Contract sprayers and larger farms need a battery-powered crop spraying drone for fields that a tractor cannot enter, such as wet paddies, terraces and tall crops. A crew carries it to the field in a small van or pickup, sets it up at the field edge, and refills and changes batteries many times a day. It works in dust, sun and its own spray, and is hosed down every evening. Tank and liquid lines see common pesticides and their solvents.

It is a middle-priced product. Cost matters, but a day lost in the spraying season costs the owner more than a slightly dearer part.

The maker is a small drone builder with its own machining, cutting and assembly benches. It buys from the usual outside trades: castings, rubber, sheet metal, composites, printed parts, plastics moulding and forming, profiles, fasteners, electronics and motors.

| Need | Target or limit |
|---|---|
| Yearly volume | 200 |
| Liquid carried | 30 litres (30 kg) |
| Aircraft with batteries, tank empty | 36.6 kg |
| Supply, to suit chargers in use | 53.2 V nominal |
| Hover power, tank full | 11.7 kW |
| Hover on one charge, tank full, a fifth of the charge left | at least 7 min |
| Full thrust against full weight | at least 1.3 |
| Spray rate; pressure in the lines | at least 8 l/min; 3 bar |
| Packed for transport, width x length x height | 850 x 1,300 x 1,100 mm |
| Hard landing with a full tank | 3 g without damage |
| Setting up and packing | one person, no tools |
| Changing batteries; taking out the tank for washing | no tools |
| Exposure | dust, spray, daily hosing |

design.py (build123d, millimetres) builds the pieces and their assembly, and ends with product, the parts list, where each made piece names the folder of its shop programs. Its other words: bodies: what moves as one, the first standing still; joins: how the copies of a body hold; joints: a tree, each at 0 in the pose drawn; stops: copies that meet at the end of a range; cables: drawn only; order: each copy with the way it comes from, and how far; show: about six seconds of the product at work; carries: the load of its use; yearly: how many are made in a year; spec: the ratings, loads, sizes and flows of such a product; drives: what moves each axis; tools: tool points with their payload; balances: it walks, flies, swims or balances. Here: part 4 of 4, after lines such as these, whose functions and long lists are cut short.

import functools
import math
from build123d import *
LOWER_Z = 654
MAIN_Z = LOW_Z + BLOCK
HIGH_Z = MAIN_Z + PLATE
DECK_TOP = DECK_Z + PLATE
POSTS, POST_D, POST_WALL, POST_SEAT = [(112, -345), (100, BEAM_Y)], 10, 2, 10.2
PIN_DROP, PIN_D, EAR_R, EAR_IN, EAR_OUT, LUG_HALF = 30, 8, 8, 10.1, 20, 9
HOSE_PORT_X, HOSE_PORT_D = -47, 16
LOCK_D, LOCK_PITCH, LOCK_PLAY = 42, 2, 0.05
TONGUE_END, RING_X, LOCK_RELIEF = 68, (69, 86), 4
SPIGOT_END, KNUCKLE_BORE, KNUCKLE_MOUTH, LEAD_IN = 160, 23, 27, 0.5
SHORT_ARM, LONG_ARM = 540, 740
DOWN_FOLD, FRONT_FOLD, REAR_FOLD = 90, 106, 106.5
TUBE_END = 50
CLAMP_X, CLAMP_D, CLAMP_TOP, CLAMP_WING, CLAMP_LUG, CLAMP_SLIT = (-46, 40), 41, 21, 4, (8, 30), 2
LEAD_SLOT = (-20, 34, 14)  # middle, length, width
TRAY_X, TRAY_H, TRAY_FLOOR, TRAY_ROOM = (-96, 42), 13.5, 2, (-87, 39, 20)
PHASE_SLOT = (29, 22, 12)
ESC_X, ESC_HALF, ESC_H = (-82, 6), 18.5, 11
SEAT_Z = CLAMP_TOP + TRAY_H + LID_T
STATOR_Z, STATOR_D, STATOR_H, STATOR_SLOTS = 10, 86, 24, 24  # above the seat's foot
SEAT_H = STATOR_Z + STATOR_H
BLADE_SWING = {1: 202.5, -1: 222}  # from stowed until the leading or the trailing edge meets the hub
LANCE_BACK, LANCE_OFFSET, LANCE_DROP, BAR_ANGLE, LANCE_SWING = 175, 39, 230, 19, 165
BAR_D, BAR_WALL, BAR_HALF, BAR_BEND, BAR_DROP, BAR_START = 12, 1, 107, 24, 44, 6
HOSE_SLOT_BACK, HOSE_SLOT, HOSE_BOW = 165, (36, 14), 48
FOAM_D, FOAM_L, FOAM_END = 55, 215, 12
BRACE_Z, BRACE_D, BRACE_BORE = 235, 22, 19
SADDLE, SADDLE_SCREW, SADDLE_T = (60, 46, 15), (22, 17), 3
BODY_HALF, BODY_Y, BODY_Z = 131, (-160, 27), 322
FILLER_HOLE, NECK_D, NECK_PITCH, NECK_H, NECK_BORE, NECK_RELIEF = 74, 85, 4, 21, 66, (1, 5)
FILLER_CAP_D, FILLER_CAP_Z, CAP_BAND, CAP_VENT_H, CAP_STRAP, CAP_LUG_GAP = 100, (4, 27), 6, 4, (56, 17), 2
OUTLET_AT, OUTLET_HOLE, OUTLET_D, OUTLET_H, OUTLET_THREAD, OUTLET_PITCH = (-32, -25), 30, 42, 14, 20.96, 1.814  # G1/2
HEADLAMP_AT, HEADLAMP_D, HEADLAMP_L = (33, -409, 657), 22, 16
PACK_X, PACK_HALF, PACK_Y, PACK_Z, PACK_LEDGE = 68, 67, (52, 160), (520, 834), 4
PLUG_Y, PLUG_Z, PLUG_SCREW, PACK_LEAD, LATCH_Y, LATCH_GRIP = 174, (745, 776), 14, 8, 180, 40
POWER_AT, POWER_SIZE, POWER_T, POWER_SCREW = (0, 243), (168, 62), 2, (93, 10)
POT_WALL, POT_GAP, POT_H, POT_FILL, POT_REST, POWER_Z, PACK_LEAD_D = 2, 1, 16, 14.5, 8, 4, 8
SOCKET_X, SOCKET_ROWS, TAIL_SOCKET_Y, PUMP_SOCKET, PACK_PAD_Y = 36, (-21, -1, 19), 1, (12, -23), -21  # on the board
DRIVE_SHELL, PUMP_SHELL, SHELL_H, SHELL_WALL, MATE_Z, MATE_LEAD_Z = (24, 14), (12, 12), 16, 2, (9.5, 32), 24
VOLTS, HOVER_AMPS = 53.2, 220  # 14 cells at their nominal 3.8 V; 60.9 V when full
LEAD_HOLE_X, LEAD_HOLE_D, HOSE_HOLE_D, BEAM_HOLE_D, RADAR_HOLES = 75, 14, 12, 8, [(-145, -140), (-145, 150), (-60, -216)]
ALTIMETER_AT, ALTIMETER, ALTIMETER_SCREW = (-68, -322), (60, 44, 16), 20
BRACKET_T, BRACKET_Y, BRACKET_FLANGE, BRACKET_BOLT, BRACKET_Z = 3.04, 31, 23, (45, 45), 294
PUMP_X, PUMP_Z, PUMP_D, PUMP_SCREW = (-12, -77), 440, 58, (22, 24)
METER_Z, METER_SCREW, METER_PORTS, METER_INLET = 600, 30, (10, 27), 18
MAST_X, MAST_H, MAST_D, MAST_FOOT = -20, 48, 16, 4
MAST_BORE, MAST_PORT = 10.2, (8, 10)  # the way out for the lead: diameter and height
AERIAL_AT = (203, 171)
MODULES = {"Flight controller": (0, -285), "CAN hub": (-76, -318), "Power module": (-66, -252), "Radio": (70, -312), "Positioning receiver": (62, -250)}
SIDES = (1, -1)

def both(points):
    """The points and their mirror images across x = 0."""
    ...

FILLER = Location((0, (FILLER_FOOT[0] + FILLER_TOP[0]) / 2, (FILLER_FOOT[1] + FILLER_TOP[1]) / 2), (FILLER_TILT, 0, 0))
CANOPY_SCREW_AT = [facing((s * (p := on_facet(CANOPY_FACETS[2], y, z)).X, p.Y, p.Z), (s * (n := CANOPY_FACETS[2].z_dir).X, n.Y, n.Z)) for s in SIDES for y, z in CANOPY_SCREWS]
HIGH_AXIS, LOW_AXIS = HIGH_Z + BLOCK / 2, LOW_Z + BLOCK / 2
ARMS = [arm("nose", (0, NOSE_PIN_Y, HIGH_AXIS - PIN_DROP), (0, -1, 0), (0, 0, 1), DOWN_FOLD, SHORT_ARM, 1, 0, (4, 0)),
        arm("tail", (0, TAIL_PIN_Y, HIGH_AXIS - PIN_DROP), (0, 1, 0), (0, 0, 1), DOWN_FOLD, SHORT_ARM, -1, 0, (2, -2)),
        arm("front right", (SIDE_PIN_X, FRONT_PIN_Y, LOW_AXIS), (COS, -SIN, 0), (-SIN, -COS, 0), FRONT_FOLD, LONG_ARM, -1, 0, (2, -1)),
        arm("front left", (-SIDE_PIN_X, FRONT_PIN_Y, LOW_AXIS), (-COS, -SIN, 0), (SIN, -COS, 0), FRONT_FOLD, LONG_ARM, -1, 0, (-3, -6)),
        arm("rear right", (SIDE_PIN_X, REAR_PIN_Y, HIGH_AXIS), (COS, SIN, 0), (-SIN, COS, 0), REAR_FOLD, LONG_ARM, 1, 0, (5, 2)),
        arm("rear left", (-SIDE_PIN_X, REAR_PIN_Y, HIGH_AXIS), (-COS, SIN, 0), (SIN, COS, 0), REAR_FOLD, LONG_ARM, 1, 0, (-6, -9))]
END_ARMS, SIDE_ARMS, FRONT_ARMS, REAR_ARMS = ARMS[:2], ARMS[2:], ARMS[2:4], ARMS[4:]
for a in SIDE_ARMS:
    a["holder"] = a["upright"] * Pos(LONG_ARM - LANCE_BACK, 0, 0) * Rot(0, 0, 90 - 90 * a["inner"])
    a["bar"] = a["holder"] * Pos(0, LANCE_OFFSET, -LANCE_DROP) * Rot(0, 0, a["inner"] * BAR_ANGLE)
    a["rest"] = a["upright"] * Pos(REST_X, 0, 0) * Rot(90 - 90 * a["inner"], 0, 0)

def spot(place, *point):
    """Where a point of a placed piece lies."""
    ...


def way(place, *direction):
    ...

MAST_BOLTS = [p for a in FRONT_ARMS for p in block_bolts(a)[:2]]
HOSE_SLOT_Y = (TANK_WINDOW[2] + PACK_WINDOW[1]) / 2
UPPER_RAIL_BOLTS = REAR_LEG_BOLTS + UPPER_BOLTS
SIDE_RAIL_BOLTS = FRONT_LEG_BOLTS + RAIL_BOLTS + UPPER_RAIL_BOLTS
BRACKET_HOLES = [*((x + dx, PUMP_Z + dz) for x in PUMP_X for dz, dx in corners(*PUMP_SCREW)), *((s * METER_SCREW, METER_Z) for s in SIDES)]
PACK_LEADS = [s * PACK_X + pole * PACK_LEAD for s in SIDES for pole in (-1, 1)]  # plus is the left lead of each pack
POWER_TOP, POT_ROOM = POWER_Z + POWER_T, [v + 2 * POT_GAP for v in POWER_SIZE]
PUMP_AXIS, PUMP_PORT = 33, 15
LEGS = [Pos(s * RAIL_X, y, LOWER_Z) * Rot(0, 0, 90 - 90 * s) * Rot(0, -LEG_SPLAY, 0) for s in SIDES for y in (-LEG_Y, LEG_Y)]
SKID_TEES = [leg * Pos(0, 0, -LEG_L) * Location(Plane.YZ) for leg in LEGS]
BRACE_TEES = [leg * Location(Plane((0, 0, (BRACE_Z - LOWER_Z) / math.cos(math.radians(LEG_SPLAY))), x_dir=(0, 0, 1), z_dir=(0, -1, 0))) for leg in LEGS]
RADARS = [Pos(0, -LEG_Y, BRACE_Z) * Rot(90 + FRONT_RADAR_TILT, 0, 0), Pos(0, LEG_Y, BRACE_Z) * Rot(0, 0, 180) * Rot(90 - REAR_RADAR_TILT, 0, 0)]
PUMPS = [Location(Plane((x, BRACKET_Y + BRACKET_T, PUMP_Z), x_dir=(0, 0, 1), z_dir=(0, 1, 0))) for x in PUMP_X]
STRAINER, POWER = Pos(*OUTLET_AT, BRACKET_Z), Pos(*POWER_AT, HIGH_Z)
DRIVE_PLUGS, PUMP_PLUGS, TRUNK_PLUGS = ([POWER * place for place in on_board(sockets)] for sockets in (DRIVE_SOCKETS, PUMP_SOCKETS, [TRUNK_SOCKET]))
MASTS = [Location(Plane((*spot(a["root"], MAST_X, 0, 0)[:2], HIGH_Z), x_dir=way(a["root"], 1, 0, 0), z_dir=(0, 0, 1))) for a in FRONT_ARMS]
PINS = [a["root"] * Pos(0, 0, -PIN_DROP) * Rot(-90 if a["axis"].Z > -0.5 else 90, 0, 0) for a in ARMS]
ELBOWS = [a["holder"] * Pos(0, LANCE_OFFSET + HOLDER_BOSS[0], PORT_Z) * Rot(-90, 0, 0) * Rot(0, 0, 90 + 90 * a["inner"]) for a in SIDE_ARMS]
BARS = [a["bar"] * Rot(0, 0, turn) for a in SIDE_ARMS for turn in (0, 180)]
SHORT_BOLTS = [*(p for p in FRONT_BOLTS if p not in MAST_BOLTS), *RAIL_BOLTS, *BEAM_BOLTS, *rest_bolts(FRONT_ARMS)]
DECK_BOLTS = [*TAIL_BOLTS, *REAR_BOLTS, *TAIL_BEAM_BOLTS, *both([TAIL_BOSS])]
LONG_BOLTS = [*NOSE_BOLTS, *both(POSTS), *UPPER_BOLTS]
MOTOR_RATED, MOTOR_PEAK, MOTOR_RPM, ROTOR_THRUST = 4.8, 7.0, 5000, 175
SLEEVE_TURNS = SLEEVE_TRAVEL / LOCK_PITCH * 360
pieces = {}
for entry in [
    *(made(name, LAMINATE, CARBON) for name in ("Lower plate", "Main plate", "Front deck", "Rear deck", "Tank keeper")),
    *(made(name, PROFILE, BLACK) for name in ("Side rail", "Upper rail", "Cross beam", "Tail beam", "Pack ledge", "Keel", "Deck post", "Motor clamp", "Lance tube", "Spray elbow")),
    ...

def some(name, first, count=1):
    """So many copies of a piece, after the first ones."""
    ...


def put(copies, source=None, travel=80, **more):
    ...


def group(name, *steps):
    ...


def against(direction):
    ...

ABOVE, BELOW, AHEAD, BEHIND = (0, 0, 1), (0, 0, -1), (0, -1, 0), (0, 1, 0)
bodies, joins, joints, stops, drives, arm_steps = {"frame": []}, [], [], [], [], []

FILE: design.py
for k, a in enumerate(ARMS):
    name, side, rear = a["name"], k - len(END_ARMS), k - len(END_ARMS) - len(FRONT_ARMS)
    one = lambda piece: f"{piece}-{k + 1}"
    each = lambda piece, count: some(piece, k * count, count)
    tube = one("Short arm tube") if side < 0 else f"Long arm tube {'A' if a['inner'] > 0 else 'B'}-{side // 2 + 1}"
    blades = some("Blade CCW" if a["hand"] > 0 else "Blade CW", 2 * sum(b["hand"] == a["hand"] for b in ARMS[:k]), 2)
    out, up, across = way(a["upright"], 1, 0, 0), way(a["upright"], 0, 0, 1), way(a["upright"], 0, 1, 0)
    pin_way, head = way(a["folded"], 0, 1, 0), way(PINS[k], 0, 0, 1)
    outer, inner = each("Bearing outer ring", 2), each("Bearing inner ring", 2)
    bodies[f"{name} arm"] = [tube, *map(one, ("Knuckle", "Motor clamp", "Lamp board", "Lamp lens", "Controller tray", "Speed controller", "Tray lid", "Stator seat", "Stator", "Preload washer")), *outer, *each("Motor screw", 4),
                             *(c for piece in ("Hinge bush", "Tube screw", "Clamp screw", "Locating screw", "Lid screw", "Winding") for c in each(piece, 2))]
    bodies[f"{name} sleeve"] = [one("Lock sleeve"), one("Sleeve ring")]
    bodies[f"{name} rotor"] = [*map(one, ("Bell", "Magnet ring", "Motor shaft", "Bearing spacer", "Shaft washer", "Shaft screw", "Hub", "Hub plate", "Plate screw")), *inner, *each("Hub screw", 4), *each("Blade washer", 4),
                               *each("Spring washer", 2), *each("Blade pivot", 2)]
    joins += [[tube, one("Knuckle"), "glue"], [one("Motor clamp"), tube, "clamp"], [one("Lamp lens"), tube, "glue"], [one("Lamp board"), one("Lamp lens"), "glue"],
              [one("Speed controller"), one("Controller tray"), "glue"], [one("Stator"), one("Stator seat"), "glue"], [one("Magnet ring"), one("Bell"), "glue"], [one("Motor shaft"), one("Bell"), "press"],
              *([c, one("Knuckle"), "press"] for c in each("Hinge bush", 2)),
              [outer[0], one("Stator seat"), "press"], *([c, one("Motor shaft"), "press"] for c in inner), *([c, blade, "press"] for c, blade in zip(each("Blade bush", 2), blades))]
    clip, freed = f"Arm clip-{side + 1}", {f"{name} lock": SLEEVE_TURNS, **({f"{name} lance": LANCE_SWING} if rear >= 0 else {})}
    # holds_by names what keeps an arm folded; straight, it is held by its sleeve, which covers tongue and knuckle
    joints += [{"name": f"{name} hinge", "type": "hinge", "on": "frame", "moves": f"{name} arm", "at": tuple(a["pin"]), "axis": tuple(-a["axis"]), "range": [0, a["fold"]], "after": freed,
                "holds_by": [clip, tube] if side >= 0 else "hand"},
               {"name": f"{name} lock", "type": "screw", "on": f"{name} arm", "moves": f"{name} sleeve", "at": spot(a["folded"], RING_X[1], 0, 0), "axis": out, "pitch": LOCK_PITCH, "range": [0, SLEEVE_TURNS],
                "comes_out": True, "holds_by": [one("Sleeve ring"), tube]},
               {"name": f"{name} rotor", "type": "hinge", "on": f"{name} arm", "moves": f"{name} rotor", "at": spot(a["rotor"], 0, 0, SEAT_H / 2), "axis": up if a["hand"] > 0 else against(up)}]
    halves = [one("Knuckle"), f"Hinge base-{side + 1}" if side >= 0 else one("End hinge base")]
    joins += [[c, halves[1], "press"] for c in each("Hinge dowel", 2)]
    a["base steps"] = group(f"{name} base", put(halves[1]), put(each("Hinge dowel", 2), BELOW, 15))
    stops += [{"joint": f"{name} hinge", "at": a["fold"], "between": halves}, {"joint": f"{name} hinge", "at": 0, "between": [tube, clip] if side >= 0 else halves}]
    drives.append({"joint": f"{name} rotor", "by": [one("Stator"), one("Magnet ring")], "rated": MOTOR_RATED, "peak": MOTOR_PEAK, "speed": MOTOR_RPM * 6})
    for n, (blade, s) in enumerate(zip(blades, SIDES)):
        bodies[f"{name} blade {n + 1}"] = [blade, each("Blade bush", 2)[n]]
        joints.append({"name": f"{name} blade {n + 1}", "type": "hinge", "on": f"{name} rotor", "moves": f"{name} blade {n + 1}", "at": spot(a["roots"][n]), "axis": against(up) if s > 0 else up,
                       "range": [0, BLADE_SWING[s * a["hand"]] + s * a["turns"][n]], "after": {f"{name} hinge": a["fold"]}, "holds_by": [each("Blade washer", 4)[2 * n + 1], blade]})
    lance_steps = []
    if side >= 0:
        holder, lance, tee = (f"{piece}-{side + 1}" for piece in ("Lance holder", "Lance tube", "Lance tee"))
        elbows, nozzles, tips, rings = *(some(piece, 2 * side, 2) for piece in ("Spray elbow", "Nozzle body", "Nozzle cap")), some("Stop ring", 2 * rear, 2)[::a["inner"]]
        parts = [holder, lance, tee, f"Holder screw-{side + 1}", f"Hose elbow-{side + 1}", *elbows, *nozzles, *tips]
        bodies[f"{name} arm"].append(grommet_copy := f"Slot grommet-{side + 1}")
        joins += [[clip, f"Arm rest-{side + 1}", "glue"], [grommet_copy, tube, "glue"], [lance, holder, "glue"], [lance, tee, "glue"], *([c, tee, "glue"] for c in elbows), *([c, d, "glue"] for c, d in zip(elbows, nozzles))]
        lance_steps = [group(f"{name} lance", put(holder), put(f"Hose elbow-{side + 1}", way(a["holder"], 0, 1, 0), 30), *([put(f"Stop pin-{rear + 1}", out, 40)] if rear >= 0 else []),
                             put(lance, BELOW, 30), put(tee, BELOW, 40), *(put(c, way(BARS[2 * side + n], 1, 0, 0), 30) for n, c in enumerate(elbows)), put(nozzles, BELOW, 30), put(tips, BELOW, 20)),
                       put(f"@{name} lance", out, 380), put(f"Holder screw-{side + 1}", ABOVE, 30), put(grommet_copy, way(a["holder"], 0, 1, 0), 10)]
        if rear >= 0:
            bodies[f"{name} lance"] = [*parts, f"Stop pin-{rear + 1}"]
            bodies[f"{name} arm"] += rings
            joins += [[f"Stop pin-{rear + 1}", holder, "press"], *([c, tube, "glue"] for c in rings)]
            joints.append({"name": f"{name} lance", "type": "hinge", "on": f"{name} arm", "moves": f"{name} lance", "at": spot(a["holder"]), "axis": way(a["holder"], -1, 0, 0), "range": [0, LANCE_SWING], "holds_by": [holder, tube]})
            stops += [{"joint": f"{name} lance", "at": at, "between": [f"Stop pin-{rear + 1}", rings[0]]} for at in (0, LANCE_SWING)]
            lance_steps = [put(rings[1], out, 280), *lance_steps, put(rings[0], out, 240)]
        else:
            bodies[f"{name} arm"] += parts
            joins.append([holder, tube, "clamp"])
    arm_steps += [
        group(f"{name} bell", put(one("Bell")), put(one("Motor shaft"), up, 40), put(one("Magnet ring"), against(up), 30)),
        group(f"{name} motor", put(one("Stator seat")), put([one("Stator"), *each("Winding", 2)], up, 40), put([outer[0], inner[0]], against(up), 20), put([one("Bearing spacer"), one("Preload washer")], up, 30),
              put([outer[1], inner[1]], up, 20), put(f"@{name} bell", up, 45),
              put(one("Shaft washer"), against(up), 20), put(one("Shaft screw"), against(up), 25), put(one("Hub"), up, 20), put(each("Hub screw", 4), up, 30)),
        group(f"{name} lock", put(one("Lock sleeve")), put(one("Sleeve ring"), out, 15)),
        *(step for step in lance_steps if "group" in step),
        group(f"{name} arm", put(one("Knuckle")), put(each("Hinge bush", 2)[0], pin_way, 25), put(each("Hinge bush", 2)[1], against(pin_way), 25), put(tube, out, 90), put(f"@{name} lock", out, a["length"] + 50),
              put(each("Tube screw", 2)[0], pin_way, 20), put(each("Tube screw", 2)[1], against(pin_way), 20), *(step for step in lance_steps if "put" in step),
              put(one("Motor clamp"), out, 110), put(each("Locating screw", 2), across, 20), put(each("Clamp screw", 2), across, 40),
              put(one("Lamp board"), out, 10), put(one("Lamp lens"), out, 20), put(one("Controller tray"), up, 20),
              put(one("Speed controller"), up, 20), put(one("Tray lid"), up, 10), put(each("Lid screw", 2), up, 15), put(f"@{name} motor", up, 20), put(each("Motor screw", 4), against(up), 60)),
        put(f"@{name} arm", way(a["folded"], 0, 0, 1), 200), put(one("Hinge pin"), head, 60), put(one("Hinge nut"), against(head), 15)]
    a["blade steps"] = [*(group(f"{name} blade {n + 1}", put(blade), put(each("Blade bush", 2)[n], up, 15)) for n, blade in enumerate(blades)),
                        put(each("Blade washer", 4)[::2], up, 20), *(put(f"@{name} blade {n}", up, 30) for n in (1, 2)), put(each("Blade washer", 4)[1::2], up, 20), put(each("Spring washer", 2), up, 20), put(one("Hub plate"), up, 20),
                        put(one("Plate screw"), up, 20), put(each("Blade pivot", 2), up, 35)]

for k, pump in enumerate(PUMPS):
    bodies[f"pump {k + 1}"] = [f"Pump rotor-{k + 1}"]
    joints.append({"name": f"pump {k + 1}", "type": "hinge", "on": "frame", "moves": f"pump {k + 1}", "at": spot(pump, 20, 0, PUMP_AXIS), "axis": ABOVE})
    drives.append({"joint": f"pump {k + 1}", "by": [f"Pump-{k + 1}", f"Pump rotor-{k + 1}"], "rated": 0.2, "peak": 0.4, "speed": 18000})
bodies["cap"] = ["Filler cap-1", "Cap gasket-1", "Breather-1"]
joints.append({"name": "cap", "type": "screw", "on": "frame", "moves": "cap", "at": spot(FILLER, 0, 0, 12), "axis": way(FILLER, 0, 0, 1), "pitch": NECK_PITCH, "comes_out": True,
               "range": [0, (NECK_H - FILLER_CAP_Z[0]) / NECK_PITCH * 360], "holds_by": ["Cap gasket-1", "Filler neck-1"]})

joins += [["Filler neck-1", "Tank-1", "weld"], ["Outlet boss-1", "Tank-1", "weld"], ["Filler screen-1", "Filler neck-1", "rests"], ["Cap gasket-1", "Filler cap-1", "press"], ["Damping pad-1", "Front deck-1", "glue"],
          ["Flight controller-1", "Damping pad-1", "glue"], *([f"{name}-1", "Front deck-1", "glue"] for name in list(MODULES)[1:]),
          ["Tail grommet-1", "Tail beam-1", "press"], ["Lead grommet-3", "Lower plate-1", "press"], ["Potting-1", "Power tray-1", "glue"], ["Power board-1", "Potting-1", "glue"]]
SOCKETS, PLUGS = ([*some(f"Drive {half}", 0, 6), *some(f"Pump {half}", 0, 2), f"Trunk {half}-1"] for half in ("socket", "plug"))
joins += [[c, "Power board-1", "solder"] for c in SOCKETS] + [[plug, socket, "snap"] for plug, socket in zip(PLUGS, SOCKETS)]
for n in (1, 2):
    joins += [[f"Tank pad-{n}", "Main plate-1", "glue"], ["Tank-1", f"Tank pad-{n}", "rests"], [f"Beam plug-{n}", "Cross beam-1", "press"], [f"Headlamp-{n}", "Nose housing-1", "glue"],
              [f"Beam grommet-{n}", "Cross beam-1", "press"], *([c, "Lower plate-1", "press"] for c in (f"Plate grommet-{n}", f"Lead grommet-{n}", *some("Hose grommet", 2 * n - 2, 2))),
              [f"Deck post-{n + 4}", "Tail housing-1", "glue"], [f"Deck post-{n + 6}", "Nose housing-1", "glue"], [f"Positioning antenna-{n}", f"Antenna mast-{n}", "glue"],
              [f"Lead grommet-{n + 3}", f"Antenna mast-{n}", "press"], [f"End strap-{n}", f"Brace tube-{n}", "glue"], [f"Battery pin-{n}", f"Battery socket-{n}", "snap"], *([c, f"Brace tube-{n}", "clamp"] for c in some("Radar saddle", 2 * n - 2, 2))]
for k in range(4):
    leg, skid, brace = f"Leg tube-{k + 1}", f"Skid tube-{k // 2 + 1}", f"Brace tube-{k % 2 + 1}"
    joins += [[leg, f"Leg socket-{k + 1}", "glue"], [f"Skid sleeve-{k + 1}", skid, "glue"], [f"Side strap-{k + 1}", leg, "glue"], [f"Cover post-{k + 1}", "Rear deck-1", "press"], [f"Board post-{k + 1}", "Main plate-1", "press"],
              [f"Keeper nut-{k + 1}", f"Side rail-{k // 2 + 1}", "crimp"], [f"Canopy insert-{k + 1}", "Nose housing-1", "press"],  # the inserts are pressed in hot
              *([half, c, "clamp"] for half in some("Skid tee half", 2 * k, 2) for c in (leg, skid)), *([f"Brace tee {half}-{k + 1}", c, "clamp"] for half in ("front", "back") for c in (leg, brace))]

FRAME_BOLTS = len(SHORT_BOLTS) + len(DECK_BOLTS)
gear_steps = [put(some("Leg socket", 0, 4), BELOW, 20), put(some("Frame bolt", FRAME_BOLTS, 4) + some("Long bolt", len(LONG_BOLTS), 4), ABOVE, 130)]
for k, leg in enumerate(LEGS):
    gear_steps += [put(f"Leg tube-{k + 1}", way(leg, 0, 0, -1), 70), put(f"Leg screw-{k + 1}", way(leg, 0, 1, 0), 55), put(f"Leg nut-{k + 1}", way(leg, 0, -1, 0), 15),
                   put(f"Side strap-{k + 1}", way(leg, 0, 0, -1), 600)]
gear_steps += [*(group(f"brace {n}", put(f"Brace tube-{n}"), put(f"End strap-{n}", (1, 0, 0), 200)) for n in (1, 2)), put("@brace 1", AHEAD, 50), put("@brace 2", BEHIND, 50), put(some("Skid tube", 0, 2), BELOW, 20)]
for k, (brace, skid) in enumerate(zip(BRACE_TEES, SKID_TEES)):
    front, out = way(brace, 0, 0, 1), way(skid, 0, 0, 1)
    gear_steps += [put(f"Brace tee back-{k + 1}", against(front), 30), put(f"Brace tee front-{k + 1}", front, 30), put(some("Brace tee screw", 4 * k, 4), front, 30),
                   put(f"Skid tee half-{2 * k + 1}", out, 30), put(f"Skid tee half-{2 * k + 2}", against(out), 30), put(f"Skid tee screw-{2 * k + 1}", out, 30), put(f"Skid tee screw-{2 * k + 2}", against(out), 30),
                   put(some("Skid bolt", 2 * k, 2), out, 55), put(some("Skid nut", 2 * k, 2), against(out), 15)]
gear_steps += [put(["Skid sleeve-1", "Skid sleeve-3"], AHEAD, FOAM_L), put(["Skid sleeve-2", "Skid sleeve-4"], BEHIND, FOAM_L)]
for k, (radar, name) in enumerate(zip(RADARS, ("Front radar-1", "Rear radar-1"))):
    look = way(radar, 0, 0, 1)
    gear_steps += [put(f"Radar saddle-{2 * k + 1}", look, 30), put(name, look, 30), put(f"Radar saddle-{2 * k + 2}", against(look), 30), put(some("Radar screw", 4 * k, 4), against(look), 45)]

order = [
    put("Lower plate-1"), put(some("Plate grommet", 0, 2) + some("Lead grommet", 0, 3) + some("Hose grommet", 0, 4), ABOVE, 10), put("Altimeter-1", BELOW, 20), put(some("Altimeter screw", 0, 2), ABOVE, 20),
    group("pumps", put("Pump bracket-1"), put(["Pump-1", "Pump rotor-1"], BEHIND, 30), put(["Pump-2", "Pump rotor-2"], BEHIND, 30), put("Flow meter-1", BEHIND, 30), put(some("Pump screw", 0, len(BRACKET_HOLES)), AHEAD, 20),
          put("Outlet strainer-1", BELOW, 20), put(some("Strainer screw", 0, 2), ABOVE, 20)),
    put("@pumps", BELOW, 30), put(some("Bracket bolt", 0, 2), ABOVE, 25), put(some("Bracket nut", 0, 2), BELOW, 15),
    put("Cross beam-1", ABOVE, 30), put("Beam plug-1", (1, 0, 0), 20), put("Beam plug-2", (-1, 0, 0), 20), put(some("Beam grommet", 0, 2), AHEAD, 15),
    *(group(f"rail {k + 1}", put(f"Side rail-{k + 1}"), put(some("Keeper nut", 2 * k, 2), BELOW, 15)) for k in range(2)), put("@rail 1", ABOVE, 60), put("@rail 2", ABOVE, 60),
    *(a["base steps"] for a in ARMS), *(put(f"@{a['name']} base", ABOVE, 60) for a in FRONT_ARMS),
    put(["Keel-1", *some("Arm rest", 0, 2), *some("Deck post", 8, len(SIDE_RAIL_BOLTS))], ABOVE, 60),
    group("power board", put("Power board-1"), put(SOCKETS, ABOVE, 20)),
    group("power module", put("Power tray-1"), put("@power board", ABOVE, 20), put("Potting-1", in_place="poured")),
    group("main plate", put("Main plate-1"), put(some("Board post", 0, 4), BELOW, 20), put(some("Battery socket", 0, 2), ABOVE, 20), put(some("Socket screw", 0, 4), BELOW, 20),
          put("@power module", ABOVE, 20), put(some("Board screw", 0, 4), ABOVE, 20), put(some("Radio aerial", 0, 2), BELOW, 20), put(some("Aerial nut", 0, 2), ABOVE, 20),
          put("Pack ledge-1", BELOW, 20), put(some("Ledge screw", 0, 4), ABOVE, 20), put(some("Ledge nut", 0, 4), BELOW, 25)),
    put("@main plate", ABOVE, 100),
    group("tail beam", put("Tail beam-1"), put("Tail grommet-1", AHEAD, 15)), put("@tail beam", ABOVE, 60), *(put(f"@{a['name']} base", ABOVE, 60) for a in END_ARMS + REAR_ARMS),
    put([*some("Upper rail", 0, 2), *some("Arm rest", 2, 2), *some("Deck post", 0, 4), *some("Antenna mast", 0, 2), *some("Tank pad", 0, 2)], ABOVE, 60),
    put(some("Deck post", 8 + len(SIDE_RAIL_BOLTS), len(UPPER_RAIL_BOLTS)), ABOVE, 60), *(put(f"Lead grommet-{k + 4}", way(mast, -1, 0, 0), 8) for k, mast in enumerate(MASTS)),
    put(some("Frame bolt", 0, len(SHORT_BOLTS)) + some("Mast bolt", 0, 4) + some("Rest bolt", 0, 4), ABOVE, 130),
    group("rear deck", put("Rear deck-1"), put(some("Cover post", 0, 4), ABOVE, 20)),
    put("@rear deck", ABOVE, 20), put("Front deck-1", ABOVE, 20),
    group("tail housing", put("Tail housing-1"), put(some("Deck post", 4, 2), BELOW, 60)), put("@tail housing", BEHIND, 160),
    put(some("Frame bolt", len(SHORT_BOLTS), len(DECK_BOLTS)) + some("Long bolt", 0, 4) + [f"Long bolt-{n}" for n in (6, 8, 9, 10)], ABOVE, 130),
    put("Damping pad-1", ABOVE, 10), put([f"{name}-1" for name in MODULES], ABOVE, 30),
    put([f"Frame nut-{n + 1}" for n, p in enumerate(SHORT_BOLTS + MAST_BOLTS + LONG_BOLTS + DECK_BOLTS) if p not in both(POSTS[:1])], BELOW, 380),
    *(put(some("Frame nut", len(SHORT_BOLTS + MAST_BOLTS + LONG_BOLTS + DECK_BOLTS) + 2 * k, 2), path=[[0, 0, -20], [s * 120, 0, 0]]) for k, s in enumerate(SIDES)),
    group("nose housing", put("Nose housing-1"), put(some("Deck post", 6, 2), BELOW, 60), *(put(f"Canopy insert-{k + 1}", way(at, 0, 0, 1), 10) for k, at in enumerate(CANOPY_SCREW_AT))),
    put("@nose housing", AHEAD, 220),
    put(["Long bolt-5", "Long bolt-7"], ABOVE, 130), put([f"Frame nut-{len(SHORT_BOLTS + MAST_BOLTS) + n}" for n in (5, 7)], BELOW, 20),
    put(some("Headlamp", 0, 2), AHEAD, 25), put(some("Positioning antenna", 0, 2), ABOVE, 25),
    *(put(f"Arm clip-{k + 1}", way(a["rest"], 0, -1, 0), 60) for k, a in enumerate(SIDE_ARMS)),
    *gear_steps,
    put("Canopy-1", (0, -0.5, 0.866), 120), *(put(f"Canopy screw-{k + 1}", way(at, 0, 0, 1), 20) for k, at in enumerate(CANOPY_SCREW_AT)),
    *arm_steps, put(PLUGS, ABOVE, 60),
    put("Rear cover-1", ABOVE, 220), put(some("Cover screw", 0, 4), ABOVE, 20),
    put(some("Battery", 0, 2), ABOVE, 460), put(some("Battery pin", 0, 2), ABOVE, 50),
    group("tank", put("Tank-1"), put("Filler neck-1", way(FILLER, 0, 0, 1), 20), put("Outlet boss-1", BELOW, 15), put("Outlet valve-1", BELOW, 20), put("Filler screen-1", way(FILLER, 0, 0, 1), 70)),
    put("@tank", ABOVE, 600), put("Tank keeper-1", (1, 0, 0), 70), put("Tank keeper-2", (-1, 0, 0), 70), put(some("Keeper screw", 0, 4), BELOW, 25),
    group("cap", put("Filler cap-1"), put("Cap gasket-1", way(FILLER, 0, 0, -1), 25), put("Breather-1", way(FILLER, 0, 0, 1), 15)), put("@cap", way(FILLER, 0, 0, 1), 30),
    *(step for a in ARMS for step in a["blade steps"]),
]

# ---------------------------------------------------------------- Cables and hoses


def route(d, finish, *stages):
    """A cable through the corners of these (body, points) stages, each corner rounded to a little over three diameters."""
    path = [(body, Vector(p)) for body, points in stages for p in points]
    ways = [(b[1] - a[1]).normalized() for a, b in zip(path, path[1:])]
    marks = [(*path[0], ways[0])]
    for (body, corner), before, after in zip(path[1:], ways, ways[1:]):
        angle, radius = math.radians(before.get_angle(after)), 3.15 * d
        if angle < 0.01:
            marks.append((body, corner, after))
            continue
        start, inward = corner - before * radius * math.tan(angle / 2), (after - before * math.cos(angle)).normalized()
        steps = math.ceil(angle / 0.8)
        for t in (angle * k / steps for k in range(steps + 1)):
            marks.append((body, start + before * radius * math.sin(t) + inward * radius * (1 - math.cos(t)), before * math.cos(t) + inward * math.sin(t)))
    marks.append((*path[-1], ways[-1]))
    return {"d": d, "finish": finish, "through": [[body, [round(v, 2) for v in p], [round(v, 4) for v in t]] for body, p, t in marks]}


def fixed(d, finish, *points):
    return route(d, finish, ("frame", points))


def flank(s, *points):
    return [(s * x, y, z) for x, y, z in points]


def over_hinge(a, lane):
    """Two corners that lead round the outside of the folded hinge, the first on the frame and the second on the arm."""
    reach = (PIN_DROP + 3) * math.tan(math.radians(a["fold"] / 4)) + 0.3
    return spot(a["root"], reach, lane, 3), spot(a["folded"], -reach, lane, 3)


def upward(a):
    return round(way(a["root"], 0, 1, 0)[2])


# Rails. Two 14S packs in parallel give 53.2 V (60.9 full, 48 under load when nearly empty), 220 A in hover and 490 A at the peak. The 25 mm2 leads of their
#   anti-spark sockets are soldered flat on pads of 14 x 18 of the power board, which is potted in its tray; all its sockets are sealed and lie under the deck's window.
#   53.2 V, 36 A (82 A peak) each: six drive plugs, a 10 mm lead with both poles and a throttle pair of its own to each speed controller, where it plugs in again;
#     three 4 mm phase leads go on to the stator.
#   53.2 V, 1.3 A each, fused 5 A: two pump plugs, a 5 mm lead with both poles and a throttle pair to each pump's own driver.
#   53.2 V, 1 A, fused 5 A: the 7 mm trunk to the power module, which gives 12 V 4 A and 5 V 3 A. The trunk brings the flight controller's eight PWM outputs back.
#   12 V: CAN hub, radio and both headlamps (3 mm leads). Each arm lamp takes 12 V 60 mA from its speed controller. 5 V: flight controller and positioning receiver.
#   12 V and CAN, each by a 4 mm lead from a port of its own on the hub: both radars, altimeter, and flow meter with the level switch. No drive depends on this bus.
#   The motors have no brakes or encoders. The flight controller disarms them, and the packs' switches, or lifting the packs, cut the supply.
# Leads and hoses wear braided sleeves through the hinges and are not tied there: the 60 mm that unfolding frees lie in waves inside the arm's tube.
# Elsewhere they are tied to legs, plates and bracket every 150; the ties are left out
LEAD, HOSE = "black rubber", "#1e1e20 plastic"
BOARD_TOP = HIGH_Z + POWER_TOP
PLUG_AXIS, PLUG_ROWS = BOARD_TOP + MATE_LEAD_Z, [POWER_AT[1] + y for y in SOCKET_ROWS]
PLUG_TAIL, PUMP_PLUG_TAIL = (shell[0] / 2 + 3 * SHELL_WALL for shell in (DRIVE_SHELL, PUMP_SHELL))
PLUG_X = SOCKET_X + PLUG_TAIL
INNER_LANE, OUTER_LANE, POWER_LEVEL, SIGNAL_LEVEL, DECK_LEVEL, HUB_LEVEL = 141.5, 153, 699, 668, DECK_TOP + 7, DECK_TOP + 30
ESC_FOOT, PHASE_Z, METER_Y = CLAMP_TOP + TRAY_FLOOR, CLAMP_TOP + 8, BRACKET_Y + BRACKET_T + 9


def channel(s, row, lane):
    """From a side plug of the power board forward beside the packs, and down between the plates."""
    return flank(s, (PLUG_X, row, PLUG_AXIS), (lane, row, PLUG_AXIS), (lane, 138, PLUG_AXIS), (lane, 88, POWER_LEVEL))


def to_hub(x, level=SIGNAL_LEVEL):
    """Up behind the front deck, over the power module, and down into a port of the CAN hub."""
    return [(x, RADAR_HOLES[2][1], level), (x, RADAR_HOLES[2][1], HUB_LEVEL), (x, MODULES["CAN hub"][1], HUB_LEVEL), (x, MODULES["CAN hub"][1], DECK_TOP + 14)]


cables = []
for a in ARMS:
    s, body, lane = 1 if a["pin"].X >= 0 else -1, f"{a['name']} arm", 4.4 * upward(a)
    if a is ARMS[0]:
        lead_in = [*channel(1, PLUG_ROWS[0], INNER_LANE), (INNER_LANE, -170, POWER_LEVEL), (84, -176, POWER_LEVEL), (44, -208, POWER_LEVEL - 2), (0, -262, HIGH_AXIS), (0, -340, HIGH_AXIS)]
    elif a is ARMS[1]:
        lead_in = [(0, POWER_AT[1] + TAIL_SOCKET_Y + PLUG_TAIL, PLUG_AXIS), (0, 302, PLUG_AXIS), (0, 345, HIGH_AXIS + 3)]
    elif a in FRONT_ARMS:
        lead_in = [*channel(s, PLUG_ROWS[1], OUTER_LANE), *flank(s, (OUTER_LANE, 0, POWER_LEVEL), (OUTER_LANE, -70, LOW_AXIS + 4.4), (OUTER_LANE, -140, LOW_AXIS + 4.4), (126, -177, LOW_AXIS + 4.4)), spot(a["root"], -103, lane, 0), spot(a["root"], -40, lane, 0)]
    else:
        lead_in = [*flank(s, (PLUG_X, PLUG_ROWS[2], PLUG_AXIS), (112, PLUG_ROWS[2], PLUG_AXIS)), spot(a["root"], -89, lane, 4)]
    on_frame, on_arm = over_hinge(a, lane)
    rise = LEAD_SLOT[0] - 1
    cables.append(route(10, LEAD, ("frame", [*lead_in, on_frame]), (body, [on_arm, spot(a["folded"], SPIGOT_END + 10, lane, 3), *([spot(a["upright"], a["length"] - 230, 0, 4.4)] if lane else []),
                                                                         spot(a["motor"], -130, 0, -8.5), spot(a["motor"], rise, 0, -8.5), spot(a["motor"], rise, 0, ESC_FOOT)])))
    cables += [route(4, LEAD, (body, [spot(a["motor"], *p) for p in ((ESC_X[1], y, PHASE_Z), (PHASE_SLOT[0], y, PHASE_Z), (PHASE_SLOT[0], y, SEAT_Z + STATOR_Z - 3))])) for y in (-7, 0, 7)]
    cables.append(route(3, LEAD, (body, [spot(a["motor"], *p) for p in ((-9, 0, ESC_FOOT), (-9, 0, 0), (TUBE_END, 0, 0))])))
    if a in SIDE_ARMS:
        x, z = (METER_PORTS[1], LOW_AXIS - 5) if a in FRONT_ARMS else (METER_PORTS[0], LOW_AXIS + 5)
        rising = flank(s, (x, METER_Y, METER_Z + 19), (x - 0.7, HOSE_SLOT_Y, z), (147, HOSE_SLOT_Y, z))
        if a in FRONT_ARMS:
            rising += [*flank(s, (147, -150, z), (129, -180, z)), spot(a["root"], -99, -1.2 * lane, 0), spot(a["root"], -40, -1.2 * lane, 0)]
        else:
            rising += [(s * 147, 190, z), (s * 152, 220, LOW_AXIS - 5), (*spot(a["root"], HOSE_PORT_X - 3, 0, 0)[:2], LOW_AXIS - 6), spot(a["root"], HOSE_PORT_X - 3, -1.2 * lane, 0)]
        on_frame, on_arm = over_hinge(a, -1.2 * lane)
        slot, elbow = LONG_ARM - LANCE_BACK - HOSE_SLOT_BACK, ELBOWS[SIDE_ARMS.index(a)]
        bow = [spot(a["upright"], slot + 66, 62 * a["inner"], HOSE_BOW)] if a in REAR_ARMS else []  # slack for the lance's swing round the tube
        cables.append(route(8, HOSE, ("frame", [*rising, on_frame]), (body, [on_arm, spot(a["folded"], SPIGOT_END + 10, -1.2 * lane, 3), spot(a["upright"], slot - 90, 0, -5.3), spot(a["upright"], slot - 22, 0, -4),
                                                                             spot(a["upright"], slot + 22, 34 * a["inner"], 2), *bow]),
                            (f"{a['name']} lance" if a in REAR_ARMS else body, [spot(elbow, 50, 0, 15), spot(elbow, 6, 0, 15)])))

PUMP_Y, PUMP_MOUTH, PUMP_GAP = BRACKET_Y + BRACKET_T + PUMP_AXIS, PUMP_Z - 61, sum(PUMP_X) / 2
STRAINER_Z, LOOP_Z, PUMP_LEAD_Z = BRACKET_Z - 13, PUMP_Z - 101, PUMP_Z + 20
PUMP_LEADS = [[(PUMP_X[0] + PUMP_D / 2, PUMP_Y, PUMP_LEAD_Z), (40, PUMP_Y, PUMP_LEAD_Z), (LEAD_HOLE_X + 2, HOSE_SLOT_Y + 2.7, 490)],
              [(PUMP_X[1] - PUMP_D / 2, PUMP_Y, PUMP_LEAD_Z), (-124, PUMP_Y, PUMP_LEAD_Z), (-124, PUMP_Y, 510), (30, PUMP_Y, 510), (LEAD_HOLE_X - 8, HOSE_SLOT_Y - 2.7, 510)]]
for k, (x, s) in enumerate(zip(PUMP_X, SIDES)):
    port = OUTLET_AT[0] + 10 * s
    cables.append(fixed(12, HOSE, (port, OUTLET_AT[1] + 17, STRAINER_Z), (port, OUTLET_AT[1] + 37, STRAINER_Z), (x + PUMP_PORT, PUMP_Y, STRAINER_Z), (x + PUMP_PORT, PUMP_Y, PUMP_MOUTH)))
    y, lane, back, plug = HOSE_SLOT_Y + 2.7 * s, 141 + 10 * k, 172 + 9 * k, spot(PUMP_PLUGS[k], PUMP_PLUG_TAIL, 0, MATE_LEAD_Z)
    cables.append(fixed(5, LEAD, *PUMP_LEADS[k], (LEAD_HOLE_X, y, 580), (LEAD_HOLE_X, y, SIGNAL_LEVEL), (lane, y, SIGNAL_LEVEL), (lane, back, SIGNAL_LEVEL), (plug[0], back, SIGNAL_LEVEL), (plug[0], back, PLUG_AXIS), plug))
    rising = [(28, METER_Y, LOOP_Z), (28, METER_Y, 490)] if s > 0 else [(PUMP_GAP, 108, LOOP_Z), (PUMP_GAP, 108, 490), (PUMP_GAP, METER_Y, 490)]
    cables.append(fixed(8, HOSE, (x - PUMP_PORT, PUMP_Y, PUMP_MOUTH), (x - PUMP_PORT, PUMP_Y, LOOP_Z), *rising, (s * METER_INLET, METER_Y, 555), (s * METER_INLET, METER_Y, METER_Z - 19)))
cables += [
    *(fixed(PACK_LEAD_D, colour, *((x, y, BOARD_TOP + PACK_LEAD_D / 2) for y in (PLUG_Y + 12, POWER_AT[1] + PACK_PAD_Y + 6))) for x, colour in zip(PACK_LEADS, ("#b01414 rubber", LEAD) * 2)),
    *(fixed(1.5, LEAD, *flank(s, *((PACK_X + x, y, PLUG_Z[1] + z) for x, y, z in ((16, LATCH_Y, 9), (45, LATCH_Y, 9), (45, 166, 9), (20, 166, 9), (20, 166, 0))))) for s in SIDES),  # the pins' lanyards
    fixed(7, LEAD, *channel(-1, PLUG_ROWS[0], INNER_LANE), (-INNER_LANE, -166, POWER_LEVEL), (-100, -174, POWER_LEVEL - 2), (-66, -207, LOW_AXIS - 2), (-66, -207, DECK_LEVEL), (-66, -236, DECK_LEVEL)),
    fixed(4, LEAD, (-36, HOSE_SLOT_Y, METER_Z), (-LEAD_HOLE_X, HOSE_SLOT_Y, METER_Z), (-LEAD_HOLE_X, HOSE_SLOT_Y, SIGNAL_LEVEL), (-137, HOSE_SLOT_Y, SIGNAL_LEVEL), (-137, -130, SIGNAL_LEVEL), (-132, -152, SIGNAL_LEVEL + 6),
          (-112, -170, SIGNAL_LEVEL), *to_hub(-73)),
    fixed(3, LEAD, (OUTLET_AT[0] - 19, OUTLET_AT[1], STRAINER_Z), (-76, OUTLET_AT[1], STRAINER_Z), (-76, 38, STRAINER_Z), (-114, 38, PUMP_Z - 40), (-114, 38, PUMP_Z + 40), (-62, HOSE_SLOT_Y, 560), (-62, HOSE_SLOT_Y, METER_Z - 12), (-36, HOSE_SLOT_Y, METER_Z - 12)),
    fixed(4, LEAD, spot(RADARS[0], -56, 0, SADDLE[2] + 12), (-70, -172, BRACE_Z + 5), (-110, -160, BRACE_Z + 10), (-182, -160, BRACE_Z + 10), (-232, -162, BRACE_Z + 22), (*RADAR_HOLES[0], 600), (*RADAR_HOLES[0], SIGNAL_LEVEL),
          (-128, -166, SIGNAL_LEVEL), *to_hub(-79)),
    fixed(4, LEAD, spot(RADARS[1], 40, 0, SADDLE[2] + 10), (-90, 170, BRACE_Z + 22), (-200, 153, BRACE_Z + 32), (-238, 149, BRACE_Z + 32), (-162, 150, 585), (*RADAR_HOLES[1], 620), (*RADAR_HOLES[1], SIGNAL_LEVEL),
          (-154, 110, SIGNAL_LEVEL), (-154, -152, SIGNAL_LEVEL), *to_hub(-86)),
    fixed(4, LEAD, (RADAR_HOLES[2][0], ALTIMETER_AT[1] + ALTIMETER[1] / 2, LOWER_Z - 13), *to_hub(RADAR_HOLES[2][0], LOWER_Z - 13)),
    *(fixed(3, LEAD, *flank(s, (HEADLAMP_AT[0], HEADLAMP_AT[1] + HEADLAMP_L, HEADLAMP_AT[2] + 6), (HEADLAMP_AT[0], -360, HEADLAMP_AT[2] + 6), (HEADLAMP_AT[0], -320, LOW_AXIS), (HEADLAMP_AT[0], -255, LOW_AXIS)),
            (x, -218, LOW_AXIS), (x, -218, DECK_LEVEL), (x, -236, DECK_LEVEL)) for s, x in ((1, -46), (-1, -54))),
    *(fixed(2.5, LEAD, spot(mast, 0, 0, MAST_H - 14), spot(mast, 0, 0, MAST_PORT[1]), spot(mast, -12, 0, MAST_PORT[1]), spot(mast, -22, 0, MAST_FOOT + 1), spot(mast, -60, 0, MAST_FOOT + 0.5), *run) for mast, run in zip(MASTS, (
        [(134, -244, 725), (132, -250, DECK_LEVEL), (84, -250, DECK_LEVEL)], [(-110, -201, 742), (-66, -198, 748), (52, -204, 746), (52, -214, DECK_LEVEL), (52, -235, DECK_LEVEL)]))),
    *(fixed(2.5, LEAD, *flank(s, (*AERIAL_AT, MAIN_Z + 12), (*AERIAL_AT, MAIN_Z + 24), (190, 150, MAIN_Z + 24), (184, 110, HIGH_Z + 3), (184, -178, HIGH_Z + 3), (130, -190, HIGH_Z + 3)), *run) for s, run in (
        (1, [(128, -250, 735), (134, -300, DECK_LEVEL + 3), (94, -300, DECK_LEVEL + 3)]), (-1, [(-100, -194, 735), (32, -193, 738), (32, -196, 762), (32, -214, DECK_LEVEL + 10), (34, -292, DECK_LEVEL + 10), (46, -292, DECK_LEVEL + 10)]))),
    *(fixed(4, LEAD, (*start, DECK_LEVEL + 2), (*end, DECK_LEVEL + 2)) for start, end in (((-41, -260), (-22, -260)), ((-70, -268), (-70, -297)), ((-48, -307), (-22, -307)), ((22, -305), (46, -305)), ((22, -259), (40, -259)))),
]


def all_arms(joint, value, arms=ARMS):
    return {f"{a['name']} {joint}": value(a) if callable(value) else value for a in arms}


product = {
    "name": "Six-rotor folding crop spraying drone, 30 litres",
    "yearly": 200,
    "balances": True,
    "pieces": pieces, "bodies": bodies, "joins": joins, "joints": joints, "stops": stops, "drives": drives, "cables": cables, "order": order,
    "tools": [{"on": "Tank-1", "at": [0, sum(BODY_Y) / 2, 620], "payload_kg": 30}],
    "carries": [{"on": ["Tank-1"], "newtons": 300}],
    "show": [
        {"move": {**all_arms("lock", SLEEVE_TURNS), **all_arms("lance", LANCE_SWING, REAR_ARMS)}, "seconds": 0.7},
        {"move": all_arms("hinge", lambda a: a["fold"], END_ARMS + FRONT_ARMS), "seconds": 1},
        {"move": all_arms("rotor", 180, FRONT_ARMS), "seconds": 0.3},
        {"move": all_arms("hinge", REAR_FOLD, REAR_ARMS), "seconds": 1},
        {"move": {**all_arms("lock", 0), **all_arms("lance", 0, REAR_ARMS), **all_arms("blade 1", lambda a: 90 + a["turns"][0]), **all_arms("blade 2", lambda a: 90 - a["turns"][1])}, "seconds": 0.8},
        {"light": True, "seconds": 0.2},
        {"move": {**all_arms("rotor", 1980), "pump 1": 1440, "pump 2": 1440}, "seconds": 2.5, "steady": True},
    ],
    "spec": {"grams": 24000 + 2 * 6300, "size": [730, None, None], "volts": VOLTS, "watts": round(VOLTS * HOVER_AMPS),
             "loads": [{"joint": "nose hinge", "newton_metres": ROTOR_THRUST * SHORT_ARM / 1000}, {"in": "Lance tube-1", "bar": 3}],
             "flows": [{"of": "water", "bar": 0, "in": spot(FILLER, 0, 0, NECK_H - 5), "out": spot(STRAINER, 10, 20, -13), "bore": 6},
                       {"of": "water", "bar": 3, "in": spot(ELBOWS[0], 10, 0, 15), "out": spot(BARS[0], BAR_HALF, 0, -BAR_DROP - 24), "bore": 4}]},
}
